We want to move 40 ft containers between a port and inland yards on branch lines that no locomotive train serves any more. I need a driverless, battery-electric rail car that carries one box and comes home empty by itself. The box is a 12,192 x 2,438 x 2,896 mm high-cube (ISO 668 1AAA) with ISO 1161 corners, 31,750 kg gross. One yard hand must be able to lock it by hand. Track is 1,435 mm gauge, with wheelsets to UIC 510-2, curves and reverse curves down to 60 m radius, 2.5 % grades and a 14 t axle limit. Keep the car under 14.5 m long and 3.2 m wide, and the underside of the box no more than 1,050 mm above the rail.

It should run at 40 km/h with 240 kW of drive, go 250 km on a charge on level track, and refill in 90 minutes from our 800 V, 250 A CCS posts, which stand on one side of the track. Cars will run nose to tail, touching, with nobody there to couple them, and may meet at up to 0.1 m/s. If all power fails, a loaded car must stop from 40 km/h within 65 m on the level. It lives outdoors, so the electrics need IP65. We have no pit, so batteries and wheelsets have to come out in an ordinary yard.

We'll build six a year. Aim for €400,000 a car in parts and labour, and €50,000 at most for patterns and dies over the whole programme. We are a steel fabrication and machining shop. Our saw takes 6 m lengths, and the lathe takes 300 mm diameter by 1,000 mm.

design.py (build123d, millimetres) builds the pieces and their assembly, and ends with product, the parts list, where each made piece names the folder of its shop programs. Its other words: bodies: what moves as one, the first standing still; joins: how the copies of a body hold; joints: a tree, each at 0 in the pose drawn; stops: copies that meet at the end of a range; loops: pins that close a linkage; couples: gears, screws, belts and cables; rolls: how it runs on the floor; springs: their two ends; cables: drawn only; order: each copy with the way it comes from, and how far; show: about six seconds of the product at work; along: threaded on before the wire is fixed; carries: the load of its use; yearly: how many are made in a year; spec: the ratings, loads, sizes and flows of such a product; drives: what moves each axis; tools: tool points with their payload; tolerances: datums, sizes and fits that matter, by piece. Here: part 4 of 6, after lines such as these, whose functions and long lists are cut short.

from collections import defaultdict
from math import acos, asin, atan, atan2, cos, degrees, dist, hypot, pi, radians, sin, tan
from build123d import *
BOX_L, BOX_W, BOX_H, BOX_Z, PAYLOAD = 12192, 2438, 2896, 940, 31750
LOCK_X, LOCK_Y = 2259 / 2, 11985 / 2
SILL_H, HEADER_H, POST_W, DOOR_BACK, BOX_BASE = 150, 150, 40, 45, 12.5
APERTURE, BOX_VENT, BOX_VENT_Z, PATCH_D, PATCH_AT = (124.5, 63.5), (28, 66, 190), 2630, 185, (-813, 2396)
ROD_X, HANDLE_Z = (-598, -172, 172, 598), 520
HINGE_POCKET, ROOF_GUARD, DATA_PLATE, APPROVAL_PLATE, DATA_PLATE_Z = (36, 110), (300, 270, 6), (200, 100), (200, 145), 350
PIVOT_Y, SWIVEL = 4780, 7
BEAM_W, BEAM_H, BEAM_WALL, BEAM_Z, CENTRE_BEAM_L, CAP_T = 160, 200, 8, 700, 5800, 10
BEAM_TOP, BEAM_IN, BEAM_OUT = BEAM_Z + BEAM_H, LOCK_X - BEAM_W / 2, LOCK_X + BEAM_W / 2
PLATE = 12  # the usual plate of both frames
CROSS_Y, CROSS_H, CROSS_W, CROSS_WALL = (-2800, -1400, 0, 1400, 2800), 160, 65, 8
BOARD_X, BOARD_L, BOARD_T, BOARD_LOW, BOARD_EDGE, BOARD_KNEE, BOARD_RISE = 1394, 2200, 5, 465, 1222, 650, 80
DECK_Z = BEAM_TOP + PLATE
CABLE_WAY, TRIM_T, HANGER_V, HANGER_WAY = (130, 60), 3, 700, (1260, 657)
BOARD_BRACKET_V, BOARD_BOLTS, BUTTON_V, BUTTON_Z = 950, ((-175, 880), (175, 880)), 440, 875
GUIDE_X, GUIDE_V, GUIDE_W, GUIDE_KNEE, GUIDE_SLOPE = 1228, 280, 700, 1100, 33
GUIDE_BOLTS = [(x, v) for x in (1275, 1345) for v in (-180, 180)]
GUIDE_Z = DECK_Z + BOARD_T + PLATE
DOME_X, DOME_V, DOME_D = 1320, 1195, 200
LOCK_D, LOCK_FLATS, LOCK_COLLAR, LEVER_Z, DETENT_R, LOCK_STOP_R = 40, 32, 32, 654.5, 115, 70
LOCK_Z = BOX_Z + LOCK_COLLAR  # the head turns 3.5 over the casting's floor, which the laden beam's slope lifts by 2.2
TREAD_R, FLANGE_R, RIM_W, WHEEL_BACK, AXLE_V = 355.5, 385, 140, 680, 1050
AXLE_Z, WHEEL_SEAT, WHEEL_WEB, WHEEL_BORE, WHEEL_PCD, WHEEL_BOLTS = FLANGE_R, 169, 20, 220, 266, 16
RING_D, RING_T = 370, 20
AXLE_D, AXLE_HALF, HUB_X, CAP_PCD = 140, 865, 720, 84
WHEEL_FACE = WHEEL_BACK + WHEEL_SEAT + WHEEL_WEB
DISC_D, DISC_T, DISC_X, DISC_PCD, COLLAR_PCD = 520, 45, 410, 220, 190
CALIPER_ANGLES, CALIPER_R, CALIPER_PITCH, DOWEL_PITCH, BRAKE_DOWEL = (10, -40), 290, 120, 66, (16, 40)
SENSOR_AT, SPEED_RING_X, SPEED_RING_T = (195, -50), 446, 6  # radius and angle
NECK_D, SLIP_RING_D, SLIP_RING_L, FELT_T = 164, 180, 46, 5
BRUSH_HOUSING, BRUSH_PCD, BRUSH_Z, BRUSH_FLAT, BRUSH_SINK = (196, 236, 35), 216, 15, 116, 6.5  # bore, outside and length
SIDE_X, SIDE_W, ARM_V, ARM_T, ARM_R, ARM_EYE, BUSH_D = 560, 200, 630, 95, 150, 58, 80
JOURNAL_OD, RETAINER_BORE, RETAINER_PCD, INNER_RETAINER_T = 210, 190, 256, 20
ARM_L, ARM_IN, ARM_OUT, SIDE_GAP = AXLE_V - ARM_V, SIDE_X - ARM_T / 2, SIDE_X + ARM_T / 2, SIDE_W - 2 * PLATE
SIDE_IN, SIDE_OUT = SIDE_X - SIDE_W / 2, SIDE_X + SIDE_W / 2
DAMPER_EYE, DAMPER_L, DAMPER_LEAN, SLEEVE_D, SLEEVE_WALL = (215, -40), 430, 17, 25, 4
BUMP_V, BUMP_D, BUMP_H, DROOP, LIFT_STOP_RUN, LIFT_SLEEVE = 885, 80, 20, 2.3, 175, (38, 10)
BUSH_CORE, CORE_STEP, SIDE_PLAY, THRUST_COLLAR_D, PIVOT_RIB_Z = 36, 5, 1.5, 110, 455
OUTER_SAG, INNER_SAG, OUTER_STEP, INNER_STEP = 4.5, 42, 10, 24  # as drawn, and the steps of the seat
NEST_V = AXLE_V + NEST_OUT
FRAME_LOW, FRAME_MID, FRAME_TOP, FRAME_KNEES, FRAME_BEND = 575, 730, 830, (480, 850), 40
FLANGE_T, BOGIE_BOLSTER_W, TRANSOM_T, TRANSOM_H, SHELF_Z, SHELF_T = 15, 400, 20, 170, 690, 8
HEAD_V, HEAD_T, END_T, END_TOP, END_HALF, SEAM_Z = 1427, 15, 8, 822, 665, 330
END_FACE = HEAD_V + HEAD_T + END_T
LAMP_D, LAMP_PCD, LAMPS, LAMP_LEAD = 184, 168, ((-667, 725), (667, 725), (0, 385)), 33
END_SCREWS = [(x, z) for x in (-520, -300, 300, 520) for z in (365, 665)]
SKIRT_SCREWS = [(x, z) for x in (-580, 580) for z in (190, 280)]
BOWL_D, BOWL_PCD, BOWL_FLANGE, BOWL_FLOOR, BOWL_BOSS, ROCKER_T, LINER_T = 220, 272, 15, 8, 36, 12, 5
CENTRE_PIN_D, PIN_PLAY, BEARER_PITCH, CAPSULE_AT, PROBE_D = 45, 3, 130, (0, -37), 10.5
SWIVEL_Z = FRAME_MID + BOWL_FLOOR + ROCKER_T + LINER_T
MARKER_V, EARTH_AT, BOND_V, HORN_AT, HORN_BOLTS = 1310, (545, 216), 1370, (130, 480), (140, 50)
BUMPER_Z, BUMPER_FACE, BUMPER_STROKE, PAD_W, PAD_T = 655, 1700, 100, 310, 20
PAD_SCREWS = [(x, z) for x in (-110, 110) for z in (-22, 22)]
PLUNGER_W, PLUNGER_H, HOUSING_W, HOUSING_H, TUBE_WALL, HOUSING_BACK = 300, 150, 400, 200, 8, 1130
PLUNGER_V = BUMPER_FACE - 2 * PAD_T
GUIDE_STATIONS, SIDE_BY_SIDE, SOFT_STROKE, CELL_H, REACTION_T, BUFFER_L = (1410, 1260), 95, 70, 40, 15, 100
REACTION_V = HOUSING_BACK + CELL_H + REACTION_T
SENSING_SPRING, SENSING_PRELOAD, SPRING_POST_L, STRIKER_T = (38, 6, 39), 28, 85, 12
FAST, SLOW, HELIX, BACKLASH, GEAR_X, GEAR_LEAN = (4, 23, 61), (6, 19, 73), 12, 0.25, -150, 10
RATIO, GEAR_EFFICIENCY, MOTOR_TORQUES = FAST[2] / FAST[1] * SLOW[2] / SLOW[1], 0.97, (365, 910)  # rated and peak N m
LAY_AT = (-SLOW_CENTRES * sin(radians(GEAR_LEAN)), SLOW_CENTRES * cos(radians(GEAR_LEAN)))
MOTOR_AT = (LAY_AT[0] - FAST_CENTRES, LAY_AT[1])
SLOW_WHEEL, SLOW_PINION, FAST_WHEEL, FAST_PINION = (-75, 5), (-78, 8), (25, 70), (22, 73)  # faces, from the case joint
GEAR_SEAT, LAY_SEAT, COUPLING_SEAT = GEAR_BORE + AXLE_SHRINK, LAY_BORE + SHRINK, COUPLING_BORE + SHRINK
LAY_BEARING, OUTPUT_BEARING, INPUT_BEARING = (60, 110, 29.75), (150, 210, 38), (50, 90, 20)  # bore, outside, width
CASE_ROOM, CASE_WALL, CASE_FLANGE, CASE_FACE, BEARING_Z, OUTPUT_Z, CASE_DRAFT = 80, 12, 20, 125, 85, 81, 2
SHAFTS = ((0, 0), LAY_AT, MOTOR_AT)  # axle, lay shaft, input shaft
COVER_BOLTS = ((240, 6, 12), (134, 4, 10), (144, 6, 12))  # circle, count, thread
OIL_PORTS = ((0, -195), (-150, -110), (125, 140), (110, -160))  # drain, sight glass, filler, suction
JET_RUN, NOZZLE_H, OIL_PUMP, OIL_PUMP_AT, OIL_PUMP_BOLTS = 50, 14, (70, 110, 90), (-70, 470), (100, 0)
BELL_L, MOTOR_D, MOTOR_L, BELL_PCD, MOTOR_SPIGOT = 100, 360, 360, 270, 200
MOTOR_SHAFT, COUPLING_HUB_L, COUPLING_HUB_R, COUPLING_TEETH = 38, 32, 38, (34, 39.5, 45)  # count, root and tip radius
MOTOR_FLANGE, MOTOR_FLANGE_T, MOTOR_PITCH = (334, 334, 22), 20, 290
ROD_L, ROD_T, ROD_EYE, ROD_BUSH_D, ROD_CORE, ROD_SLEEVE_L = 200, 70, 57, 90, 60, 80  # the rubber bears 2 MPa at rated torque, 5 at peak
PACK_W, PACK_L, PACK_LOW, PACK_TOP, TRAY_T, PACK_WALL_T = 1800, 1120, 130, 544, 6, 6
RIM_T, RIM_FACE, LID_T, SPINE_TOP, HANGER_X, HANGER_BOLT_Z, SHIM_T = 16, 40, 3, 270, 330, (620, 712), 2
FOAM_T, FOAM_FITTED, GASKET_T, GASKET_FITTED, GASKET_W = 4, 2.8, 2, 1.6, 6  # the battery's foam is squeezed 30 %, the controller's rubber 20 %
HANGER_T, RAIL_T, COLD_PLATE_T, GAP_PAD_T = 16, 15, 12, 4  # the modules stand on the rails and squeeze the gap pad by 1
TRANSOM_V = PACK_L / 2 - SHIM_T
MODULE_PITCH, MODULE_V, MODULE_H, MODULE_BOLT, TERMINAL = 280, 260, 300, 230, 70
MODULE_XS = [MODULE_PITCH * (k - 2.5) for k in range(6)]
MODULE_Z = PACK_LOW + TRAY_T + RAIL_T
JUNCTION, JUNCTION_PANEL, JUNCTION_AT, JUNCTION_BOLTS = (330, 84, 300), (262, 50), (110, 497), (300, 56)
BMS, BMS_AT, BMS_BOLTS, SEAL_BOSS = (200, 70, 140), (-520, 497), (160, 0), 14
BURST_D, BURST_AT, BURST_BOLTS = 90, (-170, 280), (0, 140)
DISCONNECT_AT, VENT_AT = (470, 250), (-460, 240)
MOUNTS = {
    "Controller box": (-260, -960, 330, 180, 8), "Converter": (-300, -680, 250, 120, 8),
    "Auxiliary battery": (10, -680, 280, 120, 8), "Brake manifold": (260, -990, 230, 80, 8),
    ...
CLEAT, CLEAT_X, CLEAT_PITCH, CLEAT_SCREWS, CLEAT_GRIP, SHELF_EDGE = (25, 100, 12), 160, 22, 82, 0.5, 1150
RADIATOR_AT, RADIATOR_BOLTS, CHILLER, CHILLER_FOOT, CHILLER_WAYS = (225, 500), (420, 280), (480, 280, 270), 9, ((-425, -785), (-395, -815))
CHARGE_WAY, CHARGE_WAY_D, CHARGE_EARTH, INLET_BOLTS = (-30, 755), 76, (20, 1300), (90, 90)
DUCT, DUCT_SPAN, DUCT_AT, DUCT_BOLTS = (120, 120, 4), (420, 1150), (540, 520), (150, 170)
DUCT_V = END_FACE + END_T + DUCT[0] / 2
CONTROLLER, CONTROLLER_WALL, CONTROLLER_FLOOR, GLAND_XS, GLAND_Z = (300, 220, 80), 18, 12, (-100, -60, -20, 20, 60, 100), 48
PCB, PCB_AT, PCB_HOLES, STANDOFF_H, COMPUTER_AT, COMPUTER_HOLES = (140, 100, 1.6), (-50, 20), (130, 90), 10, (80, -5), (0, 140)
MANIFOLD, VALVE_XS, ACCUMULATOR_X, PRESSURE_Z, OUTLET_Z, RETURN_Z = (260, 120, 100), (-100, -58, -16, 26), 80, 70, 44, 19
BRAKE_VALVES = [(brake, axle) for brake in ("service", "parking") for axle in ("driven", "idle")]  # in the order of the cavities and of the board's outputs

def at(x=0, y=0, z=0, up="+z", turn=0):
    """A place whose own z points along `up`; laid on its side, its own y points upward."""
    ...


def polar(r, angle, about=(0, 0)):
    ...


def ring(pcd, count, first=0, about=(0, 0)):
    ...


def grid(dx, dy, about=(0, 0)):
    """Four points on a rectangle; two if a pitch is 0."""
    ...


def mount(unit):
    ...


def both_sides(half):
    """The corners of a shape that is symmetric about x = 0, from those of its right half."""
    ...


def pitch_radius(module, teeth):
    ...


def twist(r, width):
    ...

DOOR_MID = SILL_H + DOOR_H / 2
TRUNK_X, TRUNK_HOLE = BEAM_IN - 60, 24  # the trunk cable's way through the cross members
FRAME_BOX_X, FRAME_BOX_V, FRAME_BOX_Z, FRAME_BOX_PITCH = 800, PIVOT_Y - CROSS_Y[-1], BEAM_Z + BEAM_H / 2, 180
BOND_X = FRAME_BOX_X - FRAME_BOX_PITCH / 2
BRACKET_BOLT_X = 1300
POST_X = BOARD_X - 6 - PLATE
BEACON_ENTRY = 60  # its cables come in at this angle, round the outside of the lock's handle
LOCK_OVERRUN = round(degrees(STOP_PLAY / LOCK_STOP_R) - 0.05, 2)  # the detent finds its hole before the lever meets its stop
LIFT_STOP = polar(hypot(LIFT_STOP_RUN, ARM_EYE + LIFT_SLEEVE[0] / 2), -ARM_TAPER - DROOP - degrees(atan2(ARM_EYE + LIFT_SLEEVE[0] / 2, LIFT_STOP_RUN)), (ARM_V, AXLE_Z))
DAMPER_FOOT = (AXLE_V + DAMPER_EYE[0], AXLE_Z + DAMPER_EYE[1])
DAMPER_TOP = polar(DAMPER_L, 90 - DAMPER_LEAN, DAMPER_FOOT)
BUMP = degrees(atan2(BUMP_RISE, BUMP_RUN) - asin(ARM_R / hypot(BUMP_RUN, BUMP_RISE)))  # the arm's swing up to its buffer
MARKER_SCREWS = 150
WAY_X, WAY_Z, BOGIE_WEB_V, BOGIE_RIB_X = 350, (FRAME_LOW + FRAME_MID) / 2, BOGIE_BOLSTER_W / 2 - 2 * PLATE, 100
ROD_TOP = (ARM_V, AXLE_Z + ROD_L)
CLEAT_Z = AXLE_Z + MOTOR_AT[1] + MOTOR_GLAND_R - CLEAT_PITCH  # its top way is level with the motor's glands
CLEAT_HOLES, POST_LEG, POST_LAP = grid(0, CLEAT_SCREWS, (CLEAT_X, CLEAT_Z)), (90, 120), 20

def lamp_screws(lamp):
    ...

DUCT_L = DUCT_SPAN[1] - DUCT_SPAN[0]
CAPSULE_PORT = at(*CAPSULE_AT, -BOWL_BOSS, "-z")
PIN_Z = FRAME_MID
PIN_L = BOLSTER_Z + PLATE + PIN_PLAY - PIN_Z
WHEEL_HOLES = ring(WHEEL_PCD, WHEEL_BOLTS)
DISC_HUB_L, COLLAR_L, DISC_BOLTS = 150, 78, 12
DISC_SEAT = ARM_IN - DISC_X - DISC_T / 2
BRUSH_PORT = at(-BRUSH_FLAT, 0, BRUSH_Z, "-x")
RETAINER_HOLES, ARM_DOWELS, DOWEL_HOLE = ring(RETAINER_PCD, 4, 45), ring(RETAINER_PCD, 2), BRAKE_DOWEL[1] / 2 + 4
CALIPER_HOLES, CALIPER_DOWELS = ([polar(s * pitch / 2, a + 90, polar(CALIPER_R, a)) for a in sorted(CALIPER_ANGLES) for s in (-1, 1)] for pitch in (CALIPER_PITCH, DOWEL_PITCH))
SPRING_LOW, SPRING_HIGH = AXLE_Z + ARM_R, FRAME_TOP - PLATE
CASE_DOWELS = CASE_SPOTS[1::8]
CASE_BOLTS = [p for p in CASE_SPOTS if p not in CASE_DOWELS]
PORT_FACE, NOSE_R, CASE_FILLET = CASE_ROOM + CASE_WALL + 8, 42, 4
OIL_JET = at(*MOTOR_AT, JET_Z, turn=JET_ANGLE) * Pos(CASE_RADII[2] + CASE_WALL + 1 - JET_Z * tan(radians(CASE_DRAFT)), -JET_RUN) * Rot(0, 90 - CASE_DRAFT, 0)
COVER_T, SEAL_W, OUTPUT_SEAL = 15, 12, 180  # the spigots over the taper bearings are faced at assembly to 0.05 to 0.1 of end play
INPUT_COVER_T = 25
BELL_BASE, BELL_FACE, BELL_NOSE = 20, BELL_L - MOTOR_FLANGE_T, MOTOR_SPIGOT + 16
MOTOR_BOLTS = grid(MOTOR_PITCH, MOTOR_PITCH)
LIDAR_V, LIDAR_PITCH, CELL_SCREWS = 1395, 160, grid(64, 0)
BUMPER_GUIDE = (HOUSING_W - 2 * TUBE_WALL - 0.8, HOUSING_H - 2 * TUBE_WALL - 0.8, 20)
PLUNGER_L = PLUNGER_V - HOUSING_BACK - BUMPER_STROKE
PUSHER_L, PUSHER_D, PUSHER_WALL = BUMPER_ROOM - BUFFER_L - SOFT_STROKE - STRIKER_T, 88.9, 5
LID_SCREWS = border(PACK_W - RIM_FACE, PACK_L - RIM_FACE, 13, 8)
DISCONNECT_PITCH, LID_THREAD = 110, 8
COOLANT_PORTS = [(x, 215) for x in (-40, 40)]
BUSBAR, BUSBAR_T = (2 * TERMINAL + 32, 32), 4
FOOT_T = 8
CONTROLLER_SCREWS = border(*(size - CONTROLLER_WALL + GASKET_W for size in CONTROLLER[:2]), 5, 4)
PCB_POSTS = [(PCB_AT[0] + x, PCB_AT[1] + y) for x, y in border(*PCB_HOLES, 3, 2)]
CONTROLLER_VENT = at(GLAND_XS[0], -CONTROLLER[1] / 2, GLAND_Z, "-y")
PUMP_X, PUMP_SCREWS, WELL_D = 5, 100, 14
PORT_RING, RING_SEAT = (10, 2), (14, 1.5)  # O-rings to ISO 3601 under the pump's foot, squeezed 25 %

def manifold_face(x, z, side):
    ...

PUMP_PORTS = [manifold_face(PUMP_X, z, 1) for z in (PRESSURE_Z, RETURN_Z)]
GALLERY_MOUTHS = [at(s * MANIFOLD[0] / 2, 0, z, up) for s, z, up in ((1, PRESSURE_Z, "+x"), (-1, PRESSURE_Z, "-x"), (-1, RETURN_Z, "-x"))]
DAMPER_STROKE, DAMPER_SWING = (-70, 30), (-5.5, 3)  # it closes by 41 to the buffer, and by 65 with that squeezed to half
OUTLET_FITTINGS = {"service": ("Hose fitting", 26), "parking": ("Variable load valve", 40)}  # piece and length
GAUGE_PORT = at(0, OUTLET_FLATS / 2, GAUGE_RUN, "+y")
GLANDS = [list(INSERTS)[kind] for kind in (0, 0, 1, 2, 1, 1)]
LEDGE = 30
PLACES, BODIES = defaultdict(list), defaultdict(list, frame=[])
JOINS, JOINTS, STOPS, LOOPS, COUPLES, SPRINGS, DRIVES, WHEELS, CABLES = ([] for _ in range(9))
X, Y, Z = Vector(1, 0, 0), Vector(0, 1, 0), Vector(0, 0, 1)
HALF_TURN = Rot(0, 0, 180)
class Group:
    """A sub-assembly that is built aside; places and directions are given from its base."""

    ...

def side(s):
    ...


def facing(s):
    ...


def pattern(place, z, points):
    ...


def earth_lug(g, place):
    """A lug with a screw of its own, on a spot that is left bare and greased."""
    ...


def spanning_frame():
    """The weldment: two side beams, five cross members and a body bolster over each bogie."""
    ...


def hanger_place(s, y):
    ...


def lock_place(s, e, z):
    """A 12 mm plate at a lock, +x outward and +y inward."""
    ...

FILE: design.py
def corner_fittings(g, s, e):
    """The twistlock, antenna and marker at one corner, and the number board and guide beside them."""
    corner = f"{'front' if e < 0 else 'rear'} {'left' if s < 0 else 'right'}"
    lock, detent = f"{corner} lock", f"{corner} detent"
    x, y, under = s * LOCK_X, e * LOCK_Y, BEAM_Z - PLATE
    stop, swing = f"Stop pin-{2 + e + (s > 0)}", [-LOCK_OVERRUN, 90 + LOCK_OVERRUN]
    g.step([g.copy("Edge trim", hanger_place(s, e * PIVOT_Y + v) * Pos(HANGER_WAY)) for v in (-HANGER_V, HANGER_V)], Y, 30)
    LOAD.put("Lock pin", at(x, y, LOCK_Z), -Z, 100, lock)
    LOAD.steps[-1]["turn"] = {"at": [x, y, LOCK_Z], "axis": [0, 0, 1], "angle": 90}
    LOCKING.put("Lock spacer", at(x, y, LEVER_Z + PLATE), -Z, 100, lock)
    lever = LOCKING.put("Lock lever", lock_place(s, e, LEVER_Z), -Z, 80, lock)
    LOCKING.screws("Lock nut M24", [at(x, y, LEVER_Z, "-z")], lock, 50)
    _, pin = g.unit(["Index plunger body", ("Index plunger pin", detent)], at(x - s * DETENT_R, y, BEAM_Z), Z, 260)
    g.screws("Thin nut M20x1.5", [at(x - s * DETENT_R, y, under, "-z")], travel=40)
    g.joint(detent, "slide", "frame", (x - s * DETENT_R, y, BEAM_Z), Z, range=[0, 13])
    g.joint(lock, "hinge", "frame", (x, y, LOCK_Z), -s * e * Z, range=swing, after={detent: 13}, holds_by=[pin, lever])
    STOPS.extend({"joint": lock, "at": angle, "between": [lever, stop]} for angle in swing)
    for v in (DOME_V, -DOME_V) if e < 0 else (DOME_V,):
        g.unit(["Antenna base", "Antenna dome"], at(s * DOME_X, e * (PIVOT_Y + v), BEAM_Z), Z, 260)
        g.screws("Thin nut M24", [at(s * DOME_X, e * (PIVOT_Y + v), under, "-z")])
    beacon = at(s * DOME_X, e * (PIVOT_Y + DOME_V), under, "-z", -e * (90 + s * (90 - BEACON_ENTRY)))
    g.unit(["Beacon base", "Beacon lens"], beacon, -Z, 60)
    g.screws("Screw M6x20", pattern(beacon, FOOT_T, ring(150, 3)))
    face = at(s * (BOARD_X + BOARD_T), e * PIVOT_Y, 0, side(s))
    board = g.put("Number board", face * Rot(0, 180, 0))
    g.screws("Bolt M12x20", pattern(face, 0, BOARD_BOLTS))
    spots = [(s * BRACKET_BOLT_X, e * PIVOT_Y + v) for v in (-BOARD_BRACKET_V, BOARD_BRACKET_V)]
    g.screws("Bolt M12x30", [at(*p, DECK_Z + BOARD_T) for p in spots])
    g.screws("Lock nut M12", [at(*p, DECK_Z - 6, "-z") for p in spots])
    for place in pattern(face, 0, grid(2 * BUTTON_V, 0, (0, BUTTON_Z))):
        g.unit(["Stop button body", "Stop button head"], place, s * X, 40)
        g.put("Stop button contacts", place, [-s * 14 * X, -450 * Z])
    g.put("Corner reflector", face * Pos(s * e * 880, 795), s * X, 20, glue=board)
    g.put("Board reflector", face * Pos(-s * e * 790, 810), s * X, 20, glue=board)
    guide = Group(f"{corner} guide", "frame", at(0, e * PIVOT_Y, turn=90 - 90 * s))
    base = guide.put("Guide base", at(z=GUIDE_Z - PLATE))
    gussets = [guide.put("Guide gusset", at(0, t * GUIDE_V + PLATE / 2, 0, "-y"), weld=base) for t in (-1, 1)]
    for t, gusset in zip((-1, 1), gussets):
        guide.put("Guide post", at(POST_X, t * GUIDE_V, GUIDE_Z, "+x"), X, weld=[base, gusset])
    guide.put("Guide ramp", at(GUIDE_X, 0, GUIDE_KNEE, "+x"), Z - X, weld=gussets)
    g.take(guide)
    spots = [(s * gx, e * PIVOT_Y + v) for gx, v in GUIDE_BOLTS]
    g.screws("Bolt M16x55", [at(*p, GUIDE_Z) for p in spots])
    g.screws("Lock nut M16", [at(*p, BEAM_TOP, "-z") for p in spots])


def bogie_frame(end, base):
    """The weldment: two cranked box beams, a bolster, two transoms and two head plates."""
    g = Group(f"{end} bogie frame", f"{end} bogie", base)
    low = g.put("Bogie bolster plate", at(z=FRAME_LOW))
    ribs = [g.put("Bogie bolster web", at(0, t * BOGIE_WEB_V, WAY_Z, facing(t)), weld=low) for t in (-1, 1)]
    for s in (-1, 1):
        g.put("Bogie bolster rib", at(s * BOGIE_RIB_X - PLATE / 2, 0, FRAME_LOW + FLANGE_T, "+x"), weld=[low, *ribs])
    high = g.put("Bogie bolster plate", at(z=FRAME_MID - FLANGE_T), weld=ribs)
    inner, webs, flanges = [], [], []
    for s in (-1, 1):
        web = g.put("Side web", at(s * (SIDE_IN + PLATE / 2) - PLATE / 2, 0, 0, "+x"), s * X, weld=[low, *ribs])
        bottom = g.put("Bottom flange", at(s * SIDE_X, 0, FRAME_LOW), s * X, weld=web)
        outer = g.put("Side web", at(s * (SIDE_OUT - PLATE / 2) - PLATE / 2, 0, 0, "+x"), s * X, weld=bottom)
        for t in (-1, 1):
            g.put("Pivot rib", at(s * SIDE_X, t * ARM_V + PLATE / 2, PIVOT_RIB_Z, "-y"), -Z, 400, weld=[web, outer, bottom])
        flanges.append(g.put("Top flange", at(s * SIDE_X, 0, FRAME_MID - PLATE), weld=[web, outer, high]))
        inner.append(web)
        webs += [web, outer]
    transoms = [g.put("Transom", at(0, t * (TRANSOM_V - TRANSOM_T), 0, facing(t)), weld=inner) for t in (-1, 1)]
    g.put("Rod lug", at(GEAR_X - CASE_FLANGE, 0, 0, "+x"), Y, weld=transoms[1])
    shelf = g.put("Equipment shelf", at(z=SHELF_Z - SHELF_T), weld=[*inner, transoms[0]])
    outer_head = g.put("Outer head plate", at(0, -HEAD_V, 0, "-y"), -Y, weld=webs + flanges)
    inner_head = g.put("Inner head plate", at(0, HEAD_V + HEAD_T, 0, "-y"), Y, weld=webs + flanges)
    inverter_shelf = g.put("Inverter shelf", at(z=SHELF_Z - SHELF_T), weld=[*inner, inner_head])
    g.put("Cleat post", at(0, SHELF_EDGE, 0, "-y"), weld=inverter_shelf)
    housing = g.put("Bumper housing", at(0, -HOUSING_BACK, BUMPER_Z, "-y"), weld=outer_head)
    g.put("Bumper back wall", at(0, HEAD_T - HOUSING_BACK, BUMPER_Z, "-y"), -Z, weld=[housing, shelf])
    g.put("Sensor shelf", at(z=END_TOP), weld=[outer_head, *flanges])
    return g


def mesh_turn(stage, faces, hands, line, wheel_turn):
    """How far a pinion is turned so that its teeth enter the gaps of its wheel; `line` runs from wheel to pinion."""
    module, small, large = stage
    lag = hands * twist(pitch_radius(module, small), faces[1][0] - faces[0][0])
    return line + 180 - lag - (0.5 - (line - wheel_turn) * large / 360) * 360 / small


LAY_TURN = mesh_turn(SLOW, (SLOW_PINION, SLOW_WHEEL), -1, 90 + GEAR_LEAN, 0)
INPUT_TURN = mesh_turn(FAST, (FAST_PINION, FAST_WHEEL), 1, 180, LAY_TURN)


def axle_drive(g, end, axle_name):
    """Gears, case, coupling and motor on the driven axle."""
    box, lay, rotor, axle = f"{end} gearbox", f"{end} lay shaft", f"{end} rotor", g.body
    case = at(GEAR_X, AXLE_V, AXLE_Z, "+x")
    station = lambda k, z, s=1: case * Pos(*SHAFTS[k], s * z) * Rot(90 - 90 * s, 0, 0)
    lay_at, input_at = station(1, 0) * Rot(0, 0, LAY_TURN), station(2, 0) * Rot(0, 0, INPUT_TURN)
    gear = g.put("Main gear", case, -X, 800, press=axle_name)
    g.put("Short gear spacer", station(0, -OUTPUT_Z), -X, 700)
    g.put("Long gear spacer", station(0, SLOW_WHEEL[1]), X, 1100)
    shaft = Group(lay, lay, g.base)
    lay_shaft = shaft.put("Lay shaft", lay_at)
    shaft.put("Lay key", lay_at * Pos(LAY_SEAT / 2 - 7.5), (lay_at * Pos(X)).position - lay_at.position, 40)
    lay_wheel = shaft.put("Lay wheel", lay_at, X, 120, press=lay_shaft)
    g.take(shaft, Vector(0, *LAY_AT).normalized())
    pinion = g.put("Input shaft", input_at, -Y, 200, rotor)
    # The case joint and all covers are bedded in liquid sealant, which is not drawn
    halves = [g.put("Brake side case", case, -X, 800, box)]
    for p in CASE_DOWELS:
        g.put("Dowel 12x40", case * Pos(*p, -20), X, 60, box, press=halves[0])
    halves.append(g.put("Motor side case", case, X, 1100, box))
    g.screws("Bolt M12x40", [case * Pos(*p, -CASE_FLANGE - 2) * Rot(180, 0, 0) for p in CASE_BOLTS], box)
    for s, half in zip((-1, 1), halves):
        for k, kind, body, seat in ((0, "Output bearing", axle, axle_name), (1, "Lay bearing", lay, lay_shaft), (2, "Input bearing", rotor, pinion)):
            inner, _ = g.unit([(f"{kind} inner", body), (f"{kind} outer", box)], station(k, BEARING_Z if k else OUTPUT_Z, s), s * X, 200 if k else 1000)
            JOINS.append([inner, seat, "press"])
        cover = g.put("Output cover", case * Pos(0, 0, s * CASE_FACE) * Rot(90 - 90 * s, 0, 0), s * X, 1000, box)
        g.put("Output seal", station(0, CASE_FACE + COVER_T - SEAL_W, s), s * X, 1000, box, press=cover)
        g.screws("Bolt M12x35", pattern(station(0, CASE_FACE, s), COVER_T, ring(*COVER_BOLTS[0][:2], 30)), box)
        g.put("Lay cover", station(1, CASE_FACE, s), s * X, 60, box)
        g.screws("Bolt M10x30", pattern(station(1, CASE_FACE, s), COVER_T, ring(*COVER_BOLTS[1][:2], 45)), box)
        g.screws("Oil nozzle", [station(1, CASE_FACE + COVER_T, s)], box)
    input_ring = ring(*COVER_BOLTS[2][:2], 30)
    inner, _ = g.unit([("Thrust bearing inner", rotor), ("Thrust bearing outer", box)], station(2, CASE_FACE - INPUT_BEARING[2], -1), -X, 80)
    JOINS.append([inner, pinion, "press"])
    g.put("Shaft washer", station(2, CASE_FACE, -1), -X, 40, rotor)
    g.screws("Bolt M12x25", [station(2, CASE_FACE + 6, -1)], rotor)
    g.put("Input cover", station(2, CASE_FACE, -1), -X, 60, box)
    g.screws("Bolt M12x45", pattern(station(2, CASE_FACE, -1), INPUT_COVER_T, input_ring), box)
    for place in (station(2, CASE_FACE + INPUT_COVER_T, -1), case * OIL_JET):
        g.screws("Oil nozzle", [place], box)
    for piece, p in zip(("Drain plug", "Sight glass", "Filler breather", "Oil strainer"), OIL_PORTS):
        g.put(piece, case * Pos(*p, PORT_FACE), X, 60, box)
    bell = g.put("Bell housing", station(2, CASE_FACE), X, 150, box)
    g.put("Input seal", station(2, CASE_FACE + BELL_BASE - SEAL_W), X, 150, box, press=bell)
    g.screws("Screw M12x40", pattern(station(2, CASE_FACE), BELL_BASE, input_ring), box)
    g.put("Input key", input_at * Pos(COUPLING_SEAT / 2 - 5.5), [((input_at * Pos(X)).position - input_at.position) * 12, 120 * X], body=rotor)
    g.put("Gear coupling", input_at * Pos(0, 0, 148), X, 120, rotor, press=pinion)
    flange = station(2, CASE_FACE + BELL_L)
    g.put("Motor plate", station(2, CASE_FACE + BELL_FACE), X, 60, box)
    g.screws("Countersunk screw M12x35", pattern(flange, 0, ring(BELL_PCD, 6)), box)
    unit = Group(f"{end} motor", box, g.base)
    motor = [unit.copy("Traction motor housing", flange), unit.copy("Traction motor stator", flange), unit.copy("Traction motor rotor", flange * Rot(0, 0, INPUT_TURN), rotor)]
    unit.step(motor, X, 100)
    unit.put("Coupling hub", flange * Rot(0, 0, INPUT_TURN) * Pos(0, 0, -MOTOR_SHAFT), -X, 60, rotor, press=motor[2])
    g.take(unit, X, 100)
    g.screws("Bolt M16x40", pattern(flange, MOTOR_FLANGE_T, MOTOR_BOLTS), box)
    g.joint(box, "hinge", f"{end} bogie", (GEAR_X - CASE_FLANGE - ROD_SLEEVE_L / 2, ARM_V, AXLE_Z), X, range=[-DROOP, BUMP])
    LOOPS.append({"between": [box, axle], "at": g.point(GEAR_X, AXLE_V, AXLE_Z), "axis": g.way(X)})
    for body, p in ((lay, LAY_AT), (rotor, MOTOR_AT)):
        g.joint(body, "hinge", box, (GEAR_X, AXLE_V + p[0], AXLE_Z + p[1]), X)
    COUPLES.append({"follows": lay, "drive": axle, "ratio": -SLOW[2] / SLOW[1], "between": [lay_shaft, gear]})
    COUPLES.append({"follows": rotor, "drive": lay, "ratio": -FAST[2] / FAST[1], "between": [pinion, lay_wheel]})
    rated, peak = (round(torque * RATIO * GEAR_EFFICIENCY, -2) for torque in MOTOR_TORQUES)
    DRIVES.append({"joint": axle, "by": motor[1:], "rated": rated, "peak": peak, "speed": 1790, "brake": True})

def wheelset(end, kind, base):
    """An axle with its two swing arms, brake, hubs, springs and dampers. The brake is on the -x side."""
    axle, bogie = f"{end} {kind} axle", f"{end} bogie"
    g = Group(f"{end} {kind} wheelset", axle, base)
    along = lambda x, s: at(x, AXLE_V, AXLE_Z, side(s))
    shaft = g.put(f"{kind.capitalize()} axle", along(0, 1))
    if kind == "driven":
        axle_drive(g, end, shaft)
    brake = Group(f"{axle} disc", axle, base)
    brake.put("Disc hub", along(-ARM_IN, 1), press=shaft)
    brake.put("Brake disc", along(DISC_SEAT - ARM_IN, 1), X, 100)
    brake.screws("Bolt M12x35", pattern(along(DISC_SEAT - ARM_IN, 1), 16, ring(DISC_PCD, DISC_BOLTS)))
    g.take(brake, -X, 500)
    tone = Group(f"{axle} speed ring", axle, base)
    collar = tone.put("Axle collar", along(ARM_IN, -1), press=shaft)
    tone.put("Speed ring", along(SPEED_RING_X + SPEED_RING_T, -1), X, 80)
    tone.screws("Screw M6x20", pattern(along(ARM_IN, -1), COLLAR_L, ring(COLLAR_PCD, 3)))
    tone.put("Slip ring", along(SPEED_RING_X + SPEED_RING_T, 1), X, 80, press=collar)
    g.take(tone, X, 500)
    arms, hood = {}, along(ARM_IN - INNER_RETAINER_T, -1)
    for s in (-1, 1):
        body = f"{end} {kind} arm {'A' if s < 0 else 'B'}"
        flat = lambda x, t: along(s * (x + t / 2) - t / 2, 1)
        arm = Group(body, body, base)
        arms[s] = forging = arm.put("Swing arm", flat(ARM_IN, ARM_T))
        core, shell = arm.unit([("Pivot bush core", bogie), "Pivot bush"], at(s * SIDE_X, ARM_V, AXLE_Z, "+x"), s * X, 200)
        inner, _ = arm.unit([("Axle bearing inner", axle), "Axle bearing outer"], along(s * ARM_IN, s), s * X, 150)
        JOINS.extend([[shell, forging, "press"], [inner, shaft, "press"]])
        for p in ARM_DOWELS if s < 0 else ():
            arm.put("Brake dowel", along(-ARM_IN - BRAKE_DOWEL[1] / 2, 1) * Pos(p), X, 60, press=forging)
        retainer = arm.put("Caliper plate" if s < 0 else "Sensor retainer", flat(ARM_IN - INNER_RETAINER_T, INNER_RETAINER_T), -s * X, 60)
        arm.put("Outer retainer", flat(ARM_OUT, PLATE), s * X, 60)
        arm.screws("Bolt M16x130", [at(s * (ARM_OUT + PLATE), AXLE_V + v, AXLE_Z + z, side(s)) for v, z in RETAINER_HOLES])
        if s > 0:
            arm.put("Wheel speed sensor", along(ARM_IN, 1) * Pos(*polar(*SENSOR_AT)), X, 200)
            housing = arm.put("Brush housing", hood, -X, 60)
            arm.screws("Screw M6x40", pattern(hood, BRUSH_HOUSING[2] - BRUSH_SINK, ring(BRUSH_PCD, 3)))
            arm.put("Felt ring", hood * Pos(0, 0, BRUSH_HOUSING[2] - FELT_T), -X, 30, glue=housing)
        g.take(arm, s * X, 450)
        if s < 0:
            for piece, angle in zip(("Service caliper", "Parking caliper"), CALIPER_ANGLES):
                g.put(piece, along(INNER_RETAINER_T - ARM_IN, 1) * Rot(0, 0, angle), Vector(0, *polar(1, angle)), 200, body)
            for v, z in CALIPER_DOWELS:
                g.put("Brake dowel", at(BRAKE_DOWEL[1] - ARM_IN, AXLE_V + v, AXLE_Z + z, "-x"), -X, 60, body, press=retainer)
            g.screws("Bolt M16x45", [at(-ARM_IN, AXLE_V + v, AXLE_Z + z, "-x") for v, z in CALIPER_HOLES], body)
        else:
            g.screws("Earthing brush", [hood * BRUSH_PORT], body)
        damper, piston, eye = f"{body} damper", f"{body} piston", (s * SIDE_X, *DAMPER_FOOT)
        strut = Group(damper, body, base)
        strut.put("Short sleeve", at(s * ARM_IN, *DAMPER_FOOT, side(s)))
        strut.unit([("Damper body", damper), ("Damper rod", piston)], at(*eye) * Rot(-DAMPER_LEAN, 0, 0), s * X, 120)
        g.take(strut, Vector(0, *polar(1, -DAMPER_LEAN)), 200)
        g.screws("Bolt M16x130", [at(s * (ARM_OUT + PLATE), *DAMPER_FOOT, side(s))], body)
        g.put("Hub spacer", along(s * ARM_OUT, s), s * X)
        g.put("Wheel hub", along(s * HUB_X, s), s * X, press=shaft)
        cap = along(s * (WHEEL_FACE - 1), s) * Rot(0, 0, 90 - 90 * s)
        g.put("Axle cap", cap, s * X, 60)
        g.screws("Bolt M16x45", pattern(cap, 14, ring(CAP_PCD, 3)))
        x = s * SIDE_X
        for t in (-1, 1):
            g.put("Thrust collar", at(x + t * SIDE_GAP / 2, ARM_V, AXLE_Z, side(-t)), t * X, 60, bogie, press=core)
        g.put("Spring seat", at(x, NEST_V, SPRING_LOW), Z, 60, body)
        for piece, step in (("Inner spring", INNER_STEP), ("Outer spring", OUTER_STEP)):
            spring = g.put(piece, at(x, NEST_V, SPRING_LOW + step), body=body)
            SPRINGS.append({"copy": spring, "from": [body, g.point(x, NEST_V, SPRING_LOW + step)], "to": [bogie, g.point(x, NEST_V, SPRING_HIGH - step)]})
        g.put("Spring seat", at(x, NEST_V, SPRING_HIGH, "-z"), Z, 60, bogie)
        g.put("Long sleeve", at(x - SIDE_GAP / 2, *DAMPER_TOP, "+x"), s * X, 400, bogie)
        g.joint(body, "hinge", bogie, (x, ARM_V, AXLE_Z), X, range=[-DROOP, BUMP])
        g.joint(damper, "hinge", body, eye, X, range=list(DAMPER_SWING))
        g.joint(piston, "slide", damper, eye, Vector(0, *polar(1, 90 - DAMPER_LEAN)), range=list(DAMPER_STROKE))
        LOOPS.append({"between": [piston, bogie], "at": g.point(x, *DAMPER_TOP), "axis": g.way(X)})
    g.joint(axle, "hinge", f"{end} {kind} arm A", (-SIDE_X, AXLE_V, AXLE_Z), X)
    LOOPS.append({"between": [f"{end} {kind} arm B", axle], "at": g.point(SIDE_X, AXLE_V, AXLE_Z), "axis": g.way(X)})
    return g, arms


def hang_wheelset(g, end, kind, turn):
    """Raises a wheelset into the bogie frame, fits its pivots, damper pins and stops, and bolts on the wheels."""
    buffers = {s: g.put("Bump stop", turn * at(s * SIDE_X, BUMP_V, FRAME_LOW, "-z"), -Z, 60) for s in (-1, 1)}
    unit, arms = wheelset(end, kind, g.base * turn)
    g.take(unit, -Z, 800)
    earth_lug(g, turn * at(EARTH_AT[0], HEAD_V, EARTH_AT[1], "-y", 180))
    for s in (-1, 1):
        sleeve = g.put("Lift stop", turn * at(s * SIDE_X - SIDE_GAP / 2, *LIFT_STOP, "+x"), -Z, 200)
        # The webs are welded about 1 wider than cores and sleeves; shims fill the gap before the bolts are drawn up
        for bolt, nut, spot in (("Bolt M24x230", "Lock nut M24", (ARM_V, AXLE_Z)), ("Bolt M16x220", "Lock nut M16", DAMPER_TOP), ("Bolt M16x220", "Lock nut M16", LIFT_STOP)):
            g.screws(bolt, [turn * at(s * SIDE_OUT, *spot, side(s))])
            g.screws(nut, [turn * at(s * SIDE_IN, *spot, side(-s))], travel=32 if "24" in nut else 22)
        joint = f"{end} {kind} arm {'A' if s < 0 else 'B'}"
        STOPS.extend([{"joint": joint, "at": BUMP, "between": [arms[s], buffers[s]]}, {"joint": joint, "at": -DROOP, "between": [arms[s], sleeve]}])
    axle, wheels = f"{end} {kind} axle", []
    for s in (-1, 1):
        face = turn * at(s * WHEEL_FACE, AXLE_V, AXLE_Z, side(s))
        out = (face * Pos(Z)).position - face.position
        wheels.append(g.put("Wheel", face * Pos(0, 0, WHEEL_BACK - WHEEL_FACE), out, body=axle))
        g.put("Clamp ring", face, out, 60, axle)
        g.screws("Bolt M16x70", pattern(face, RING_T, WHEEL_HOLES), axle)
    WHEELS.append([axle, *wheels])


def reaction_rod(g, end):
    x = GEAR_X - CASE_FLANGE
    rod = Group(f"{end} reaction rod", g.body, g.base)
    link = rod.put("Reaction rod", at(x - (ROD_SLEEVE_L + ROD_T) / 2, ARM_V, AXLE_Z, "+x"))
    for z, body in ((AXLE_Z, f"{end} gearbox"), (ROD_TOP[1], g.body)):
        _, shell = rod.unit([("Rod bush core", body), "Rod bush"], at(x - ROD_SLEEVE_L / 2, ARM_V, z, "+x"), X, 80)
        JOINS.append([shell, link, "press"])
    g.take(rod, [-20 * X, -600 * Z])
    for z, body, bolt, grip in ((AXLE_Z, f"{end} gearbox", "Bolt M24x150", 2 * CASE_FLANGE), (ROD_TOP[1], g.body, "Bolt M24x130", CASE_FLANGE)):
        g.screws(bolt, [at(x - ROD_SLEEVE_L, ARM_V, z, "-x")], body)
        g.screws("Lock nut M24", [at(x + grip, ARM_V, z, "+x")], body, 35)


def bumper(g, end):
    body = f"{end} bumper"
    axis = lambda v, x=0: at(x, -v, BUMPER_Z, "-y")
    core = Group(f"{body} core", g.body, g.base)
    core.put("Load cell", axis(HOUSING_BACK))
    core.put("Reaction plate", axis(HOUSING_BACK + CELL_H), -Y, 40)
    core.put("Shock buffer", axis(REACTION_V), -Y, 60)
    core.unit(["Bumper damper body", ("Bumper damper rod", body)], axis(REACTION_V, SIDE_BY_SIDE), -Y, 60)
    g.take(core, -Y, 400)
    g.screws("Screw M10x30", [at(x, HEAD_T - HOUSING_BACK, BUMPER_Z, "+y") for x, _ in CELL_SCREWS])
    for v in sorted(GUIDE_STATIONS):
        g.put("Bumper guide", axis(v - BUMPER_GUIDE[2] / 2), -Y, 500)
        for s in (-1, 1):
            g.screws("Screw M8x25", [at(s * HOUSING_W / 2, -v, BUMPER_Z, side(s))])
    spring = g.put("Sensing spring", axis(REACTION_V, -SIDE_BY_SIDE), -Y, 500)
    plunger = Group(f"{end} plunger", body, g.base)
    plate = plunger.put("Plunger plate", axis(PLUNGER_V))
    pusher = plunger.put("Pusher", axis(PLUNGER_V - PUSHER_L), Y, 50, weld=plate)
    plunger.put("Striker", axis(PLUNGER_V - PUSHER_L - STRIKER_T), Y, 50, weld=pusher)
    plunger.put("Spring post", axis(PLUNGER_V - SPRING_POST_L, -SIDE_BY_SIDE), Y, 50, weld=plate)
    tube = plunger.put("Plunger tube", axis(PLUNGER_V - PLUNGER_L), Y, 400, weld=plate)
    plunger.put("Stop rod M20x595", axis(PLUNGER_V + PAD_T, -SIDE_BY_SIDE), Y, 500)
    g.take(plunger, -Y, 650)
    nut = g.screws("Lock nut M20", [at(-SIDE_BY_SIDE, HEAD_T - HOUSING_BACK, BUMPER_Z, "+y")], body, 40)[0]
    g.screws("Countersunk screw M12x35", [axis(PLUNGER_V + PAD_T, SIDE_BY_SIDE)], body)
    g.joint(body, "slide", g.body, (0, -PLUNGER_V, BUMPER_Z), Y, range=[0, BUMPER_STROKE])
    wall = f"Bumper back wall-{len(PLACES['Bumper back wall'])}"
    STOPS.extend([{"joint": body, "at": 0, "between": [nut, wall]}, {"joint": body, "at": BUMPER_STROKE, "between": [tube, wall]}])
    SPRINGS.append({"copy": spring, "from": [g.body, g.point(-SIDE_BY_SIDE, -REACTION_V, BUMPER_Z)], "to": [body, g.point(-SIDE_BY_SIDE, SPRING_POST_L - PLUNGER_V, BUMPER_Z)]})


def battery(end, base):
    g = Group(f"{end} battery", f"{end} bogie", base)
    wall_v, floor = PACK_L / 2 - PACK_WALL_T, PACK_LOW + TRAY_T
    tray = g.put("Battery tray", at(z=PACK_LOW))
    g.put("Battery spine", at(0, PLATE / 2, 0, "-y"), Z, 500, weld=tray)
    for v in both_sides([(MODULE_V - MODULE_BOLT,), (MODULE_V + MODULE_BOLT,)]):
        g.put("Module rail", at(0, v[0], floor), Z, 500, weld=tray)
    walls = [g.put("Battery wall", at(0, -wall_v, 0, "-y"), -Y, weld=tray), g.put("Connector wall", at(0, PACK_L / 2, 0, "-y"), Y, weld=tray)]
    g.put("Battery rim", at(z=PACK_TOP), weld=[tray, *walls])
    for t, wall in zip((-1, 1), walls):
        for s in (-1, 1):
            g.put("Battery hanger", at(s * HANGER_X, t * PACK_L / 2, 0, facing(t)), t * Y, weld=wall)
    g.step([g.copy("Coolant fitting", at(x, -PACK_L / 2, z, "-y")) for x, z in COOLANT_PORTS], -Y, 30)
    g.step([g.copy("Thin nut M20x1.5", at(x, -wall_v, z, "+y")) for x, z in COOLANT_PORTS], [60 * Y, 450 * Z], None)
    burst = at(BURST_AT[0], -PACK_L / 2, BURST_AT[1], "-y")
    g.put("Burst vent", burst, -Y, 60)
    g.screws("Screw M6x25", pattern(burst, FOOT_T, grid(*BURST_BOLTS)))
    g.step([g.copy("Lock nut M6", at(x, -wall_v, z, "+y")) for x, z in grid(*BURST_BOLTS, BURST_AT)], [60 * Y, 450 * Z], None)
    plug = at(-PACK_W / 2, *DISCONNECT_AT, "-x")
    g.put("Service disconnect", plug, -X, 60)
    g.screws("Screw M6x25", pattern(plug, FOOT_T, grid(0, DISCONNECT_PITCH)))
    g.screws("Lock nut M6", [at(TRAY_T - PACK_W / 2, *p, "+x") for p in grid(0, DISCONNECT_PITCH, DISCONNECT_AT)])
    g.put("Pressure vent", at(-PACK_W / 2, *VENT_AT, "-x"), -X, 40)
    g.put("Thin nut M20x1.5", at(TRAY_T - PACK_W / 2, *VENT_AT, "+x"), [70 * X, 400 * Z])
    top = MODULE_Z + MODULE_H + 10
    for t in (-1, 1):
        plate = g.put("Cold plate", at(0, t * MODULE_V, floor), Z, 500, glue=tray)  # by a bead of elastic adhesive along its edges
        g.put("Gap pad", at(0, t * MODULE_V, floor + COLD_PLATE_T), Z, 500, glue=plate)
        g.step([g.copy("Battery module", at(x, t * MODULE_V, MODULE_Z, turn=90 - 90 * t)) for x in MODULE_XS], Z, 500)
    g.screws("Screw M10x40", [at(x, t * MODULE_V + s * MODULE_BOLT, MODULE_Z + LEDGE) for x in MODULE_XS for t in (-1, 1) for s in (-1, 1)])
    # The two rows meet only through the service disconnect, whose plug stays out until the lid is on. Each joint is capped as soon as it is tight.
    for t in (-1, 1):
        ends = [at(x + s * TERMINAL, t * TERMINAL, top, turn=-90 * t) for x, s in ((MODULE_XS[0], -1), (MODULE_XS[-1], 1))]
        linked = [at(x + MODULE_PITCH / 2 + s * TERMINAL, t * TERMINAL, top, turn=90 - 90 * s) for x in MODULE_XS[:-1] for s in (-1, 1)]
        g.step([g.copy("Busbar", at(x + MODULE_PITCH / 2, t * TERMINAL, top)) for x in MODULE_XS[:-1]], Z, 150)
        g.step([g.copy("Cable lug", place) for place in ends], Z, 150)
        heads = g.screws("Screw M8x16", [place * Pos(0, 0, BUSBAR_T) for place in ends + linked])
        boots = [g.copy("Lug boot", place) for place in ends]
        covers = [g.copy("Busbar cover", at(x + MODULE_PITCH / 2, t * TERMINAL, top)) for x in MODULE_XS[:-1]]
        g.step(boots + covers, Z, 150)
        JOINS.extend([cap, head, "press"] for cap, head in zip(boots + [cover for cover in covers for _ in (-1, 1)], heads))
    for piece, gasket, spot, bolts in (("Junction box", "Panel gasket", JUNCTION_AT, JUNCTION_BOLTS), ("Battery manager", "Manager gasket", BMS_AT, BMS_BOLTS)):
        g.put(gasket, at(spot[0], wall_v, spot[1], "-y"), [-80 * Y, 200 * Z], glue=walls[1])
        g.put(piece, at(spot[0], wall_v, spot[1], "-y"), [-80 * Y, 200 * Z])
        g.screws("Screw M8x20", [at(x, PACK_L / 2, z, "+y") for x, z in grid(*bolts, spot)])
    g.put("Battery gasket", at(z=PACK_TOP + RIM_T))
    g.screws("Gasket limiter", pattern(at(), PACK_TOP + RIM_T, LID_SCREWS))  # they lie in the gasket and set its squeeze
    g.put("Battery lid", at(z=PACK_TOP + RIM_T + FOAM_FITTED))
    g.screws("Screw M6x12", pattern(at(), PACK_TOP + RIM_T + FOAM_FITTED + LID_T, LID_SCREWS))
    return g


def shelved(unit, z=SHELF_Z):
    return at(*MOUNTS[unit][:2], z)


def controller(end, base):
    g = Group(f"{end} controller", f"{end} bogie", base * shelved("Controller box"))
    g.put("Controller box", at())
    g.screws("Standoff M3x10", pattern(at(), CONTROLLER_FLOOR, PCB_POSTS), travel=80)
    g.put("Control board", at(*PCB_AT, CONTROLLER_FLOOR + STANDOFF_H), Z, 80)
    g.screws("Screw M3x6", pattern(at(), CONTROLLER_FLOOR + STANDOFF_H + PCB[2], PCB_POSTS))
    g.put("Vehicle computer", at(*COMPUTER_AT, CONTROLLER_FLOOR), Z, 80)
    g.screws("Screw M4x12", pattern(at(), CONTROLLER_FLOOR + FOOT_T, grid(*COMPUTER_HOLES, COMPUTER_AT)))
    for x, gland in zip(GLAND_XS, GLANDS):
        g.screws(gland, [at(x, CONTROLLER[1] / 2, GLAND_Z, "+y")])
    g.screws("Pressure vent", [CONTROLLER_VENT])
    g.put("Controller gasket", at(z=CONTROLLER[2] - GASKET_FITTED), Z, 40)
    g.put("Controller lid", at(z=CONTROLLER[2]), Z, 40)
    g.screws("Screw M5x10", pattern(at(), CONTROLLER[2] + LID_T, CONTROLLER_SCREWS))
    return g


def brake_unit(end, base):
    g = Group(f"{end} brake unit", f"{end} bogie", base * shelved("Brake manifold"))
    h = MANIFOLD[2]
    g.put("Brake manifold", at())
    for mouth in GALLERY_MOUTHS:
        g.screws("Gallery plug", [mouth])
    g.screws("Brake valve", [at(x, 0, h) for x in VALVE_XS])
    g.screws("Accumulator", [at(ACCUMULATOR_X, 0, h)])
    for x, (brake, _) in zip(VALVE_XS, BRAKE_VALVES):
        g.screws(OUTLET_FITTINGS[brake][0], [manifold_face(x, OUTLET_Z, -1)])
    g.screws("Pressure transducer", [manifold_face(x, OUTLET_Z, -1) * GAUGE_PORT for x in VALVE_XS])
    g.step([g.copy("Pump O-ring", port * Pos(0, 0, -RING_SEAT[1] / 2)) for port in PUMP_PORTS], Y, 20)
    pump = manifold_face(PUMP_X, h / 2, 1)
    g.put("Hydraulic pump", pump, Y, 60)
    g.screws("Screw M8x20", pattern(pump, FOOT_T, grid(PUMP_SCREWS, 0)))
    return g


INLET_SIDES = {"front": 1, "rear": -1}  # both on the car's right


def charge_port(g, end):
    s, z = INLET_SIDES[end], DUCT_AT[1]
    seat, tip = at(s * DUCT_AT[0], END_FACE, z, "+y"), at(s * DUCT_SPAN[1], DUCT_V, z, side(s))
    arm = Group(f"{end} inlet arm", g.body, g.base)
    foot = arm.put("Duct foot", seat)
    duct = arm.put("Inlet duct", tip * Pos(0, 0, -DUCT_L), Y, weld=foot)
    arm.put("Inlet plate", tip, s * X, weld=duct)
    g.take(arm, Y)
    g.screws("Bolt M12x35", pattern(seat, END_T, grid(*DUCT_BOLTS)))
    g.put("Charge inlet", tip * Pos(0, 0, END_T), s * X, 120)
    g.screws("Screw M6x16", pattern(tip, END_T + FOOT_T, grid(*INLET_BOLTS)))


def bogie(end, base):
    g = Group(f"{end} bogie", f"{end} bogie", base)
    g.take(bogie_frame(end, base))
    for t in (-1, 1):
        g.step([g.copy("Edge trim", at(s * WAY_X, t * BOGIE_WEB_V, WAY_Z, facing(t))) for s in (-1, 1)], t * Y, 30)
    g.put("Web grommet", at(0, -BOGIE_WEB_V, WAY_Z, "-y"), -Y, 30)
    bowl = Group(f"{end} bowl", g.body, base * at(z=FRAME_MID))
    bowl.put("Bolster bowl", at())
    bowl.screws("Weighing capsule", [CAPSULE_PORT], travel=60)
    g.take(bowl, Z, 150)
    g.screws("Screw M12x30", pattern(at(), FRAME_MID + BOWL_FLANGE, ring(BOWL_PCD, 6)))
    g.put("Rocker pad", at(z=FRAME_MID + BOWL_FLOOR), Z, 150)
    g.put("Bowl liner", at(z=SWIVEL_Z - LINER_T), Z, 150)
    for s in (-1, 1):
        g.put("Side bearer", at(s * SIDE_X, 0, FRAME_MID), Z, 150)
        g.screws("Bolt M12x25", pattern(at(s * SIDE_X), FRAME_MID + 10, grid(0, BEARER_PITCH)))
    bumper(g, end)
    cooler = at(RADIATOR_AT[0], HEAD_V, RADIATOR_AT[1], "-y")
    g.put("Radiator with fan", cooler, -Z, 600)
    g.screws("Screw M8x20", pattern(cooler, FOOT_T, grid(*RADIATOR_BOLTS)))
    oiler = at(OIL_PUMP_AT[0], HEAD_V, OIL_PUMP_AT[1], "-y")
    g.put("Oil pump", oiler, -Z, 600)
    g.screws("Screw M8x20", pattern(oiler, FOOT_T, grid(*OIL_PUMP_BOLTS)))
    horn = at(HORN_AT[0], -HEAD_V, HORN_AT[1], "+y")
    g.put("Horn", horn, -Z, 600)
    g.screws("Screw M8x20", pattern(horn, FOOT_T, grid(*HORN_BOLTS)))
    g.put("Battery chiller", shelved("Battery chiller", SHELF_Z - SHELF_T) * Rot(180, 0, 0), -Z, 600)
    g.screws("Screw M8x16", [at(*p, SHELF_Z - SHELF_T - CHILLER_FOOT, "-z") for p in mount("Battery chiller")])
    g.step([g.copy("Grommet", at(*p, SHELF_Z - SHELF_T)) for p in CHILLER_WAYS], Z, 30)
    g.put("Charge grommet", at(CHARGE_WAY[0], HEAD_V, CHARGE_WAY[1], "+y"), Y, 40)
    hang_wheelset(g, end, "idle", HALF_TURN)
    hang_wheelset(g, end, "driven", at())
    reaction_rod(g, end)
    g.take(battery(end, base), -Z, 800)
    for t in (-1, 1):
        g.step([g.copy("Hanger shim", at(s * HANGER_X, t * TRANSOM_V, 0, facing(t))) for s in (-1, 1)], Z, 200)
        g.screws("Bolt M16x40", [at(s * HANGER_X, t * (TRANSOM_V - TRANSOM_T), z, facing(-t)) for s in (-1, 1) for z in HANGER_BOLT_Z])
    g.take(controller(end, base))
    g.take(brake_unit(end, base))
    g.screws("Screw M8x110", pattern(at(), SHELF_Z + MANIFOLD[2], mount("Brake manifold")))
    units = ("Converter", "Auxiliary battery", "Distributor", "Network switch", "Inverter", "Coolant pump", "Coolant tank", "Charge controller")
    for unit in units:  # the inverter is set down behind the cleat post, and its plugs slide under the post's head
        g.put(unit, shelved(unit), [20 * Y, 300 * Z] if unit == "Inverter" else Z)
    g.screws("Screw M8x16", [at(*p, SHELF_Z + FOOT_T) for unit in ("Controller box", *units) for p in mount(unit)])
    joint = SHELF_EDGE - SHELF_T - CLEAT[2]
    for t in (1, -1):
        g.put("Cleat half", at(CLEAT_X, joint, CLEAT_Z, facing(t)), -Y, 40)
    g.screws("Screw M6x35", [at(x, joint - CLEAT[2], z, "-y") for x, z in CLEAT_HOLES])
    earth_lug(g, at(*CHARGE_EARTH, SHELF_Z, turn=-90))
    earth_lug(g, at(SIDE_X, BOND_V, FRAME_TOP, turn=-90))
    lidar = at(0, -LIDAR_V, BUMPER_Z + HOUSING_H / 2)
    g.put("Lidar", lidar, -Y)
    g.screws("Screw M6x16", pattern(lidar, FOOT_T, grid(LIDAR_PITCH, 0)))
    deck = END_TOP + SHELF_T
    lenses = [g.copy("Camera lens", shelved("Stereo camera", deck) * at(x, -51, 28, "-y")) for x in (-60, 0, 60)]
    g.step([g.copy("Stereo camera", shelved("Stereo camera", deck)), *lenses], Z, 100)
    for unit in ("Radar", "Radio box"):
        g.put(unit, shelved(unit, deck), Z, 100)
    g.step([g.copy("Marker lamp", at(s * SIDE_X, -MARKER_V, FRAME_TOP)) for s in (-1, 1)], Z, 100)
    g.screws("Screw M6x16", [at(*p, deck + FOOT_T) for p in (*mount("Stereo camera"), *mount("Radar"), *mount("Radio box"),
                                                           *grid(MARKER_SCREWS, 0, (SIDE_X, -MARKER_V)), *grid(MARKER_SCREWS, 0, (-SIDE_X, -MARKER_V)))])
    for t, piece in ((-1, "End plate"), (1, "Inner end plate")):
        plate = at(0, t * (HEAD_V + HEAD_T), 0, facing(t))
        g.put(piece, plate, t * Y)
        g.put("Skirt", plate, t * Y)
        g.screws("Countersunk screw M12x20", pattern(plate, END_T, END_SCREWS + SKIRT_SCREWS))
    for x, z in LAMPS:
        lamp = at(x, -END_FACE, z, "-y")
        g.unit(["Headlamp", "Headlamp lens"], lamp, -Y, 100)
        g.screws("Screw M6x50", pattern(lamp, 43, lamp_screws((0, 0))))
    charge_port(g, end)
    pad = at(0, PAD_T - BUMPER_FACE, BUMPER_Z, "-y")
    g.put("Bumper pad", pad, -Y, 60, f"{end} bumper")
    g.screws("Screw M12x25", pattern(pad, PAD_T - 13, PAD_SCREWS), f"{end} bumper")
    return g


def container(g):
    doors = at(0, DOOR_BACK - BOX_L / 2, BOX_Z + DOOR_MID, "-y")
    parts = [("Container", at(z=BOX_Z)), ("Container door", doors), ("Container door", doors * HALF_TURN), ("Door seal", doors)]
    parts += [(piece, doors * Pos(x)) for piece, x in zip(("Door rod left", "Door rod left", "Door rod open", "Door rod right"), ROD_X)]
    parts += [("Handle catch", doors * Pos(x + 185 * (1 if x > 0 else -1), HANDLE_Z - DOOR_MID, -4)) for x in ROD_X]
    parts += [(piece, doors * Pos(x, DATA_PLATE_Z - DOOR_MID, -4)) for piece, x in zip(3 * ["Data plate"] + ["Approval plate"], (-840, -390, 400, 930))]
    parts += [("Door patch", doors * Pos(PATCH_AT[0], PATCH_AT[1] - DOOR_MID, -4))]
    g.step([g.copy(piece, place) for piece, place in parts], Z, 400)


CAR = Group("car", "frame")
ENDS = {"front": at(0, -PIVOT_Y), "rear": at(0, PIVOT_Y, turn=180)}
UPPER, LOAD, LOCKING = Group("upper frame", "frame"), Group("container with its lock pins", "frame"), Group(None, "frame")
container(LOAD)
UPPER.take(spanning_frame())
UPPER.step([UPPER.copy("Grommet", at(TRUNK_X if y > 0 else -TRUNK_X, y - CROSS_WALL * (y > 0), FRAME_BOX_Z, "+y")) for y in CROSS_Y], Y, 30)

for e_ in (-1, 1):
    for s_ in (-1, 1):
        corner_fittings(UPPER, s_, e_)
    box_ = at(e_ * FRAME_BOX_X, e_ * CROSS_Y[-1], FRAME_BOX_Z, facing(e_))
    UPPER.put("Frame junction box", box_, e_ * Y, 100)
    UPPER.screws("Screw M8x16", pattern(box_, FOOT_T, grid(FRAME_BOX_PITCH, 0)))
    earth_lug(UPPER, at(-e_ * BOND_X, e_ * CROSS_Y[-1], FRAME_BOX_Z, facing(e_), 90))
    UPPER.put("Side reflector", at(e_ * BEAM_OUT, 0, 790, side(e_)), e_ * X, 20, glue=f"Centre beam-{1 + (e_ > 0)}")
CAR.take(UPPER)
for k_, (end_, base_) in enumerate(ENDS.items()):
    unit_ = bogie(end_, base_)
    CAR.take(unit_, -Z, 400)
    CAR.put("Centre pin", base_ * at(z=PIN_Z), Z, 250, unit_.body)
    CAR.screws("Bolt M24x110", [base_ * at(z=PIN_Z + PIN_L + 14)], unit_.body, 250)
    unit_.joint(f"{end_} swivel", "hinge", "frame", (0, 0, SWIVEL_Z), Z, unit_.body, range=[-SWIVEL, SWIVEL])
    JOINTS.insert(0, JOINTS.pop())
    STOPS.extend({"joint": f"{end_} swivel", "at": a, "between": [f"Top flange-{2 * k_ + 1}", f"Bolster web-{2 * k_ + 1 + (a * (1 - 2 * k_) > 0)}"]} for a in (-SWIVEL, SWIVEL))
CAR.take(LOAD, Z, 500)
CAR.steps += LOCKING.steps
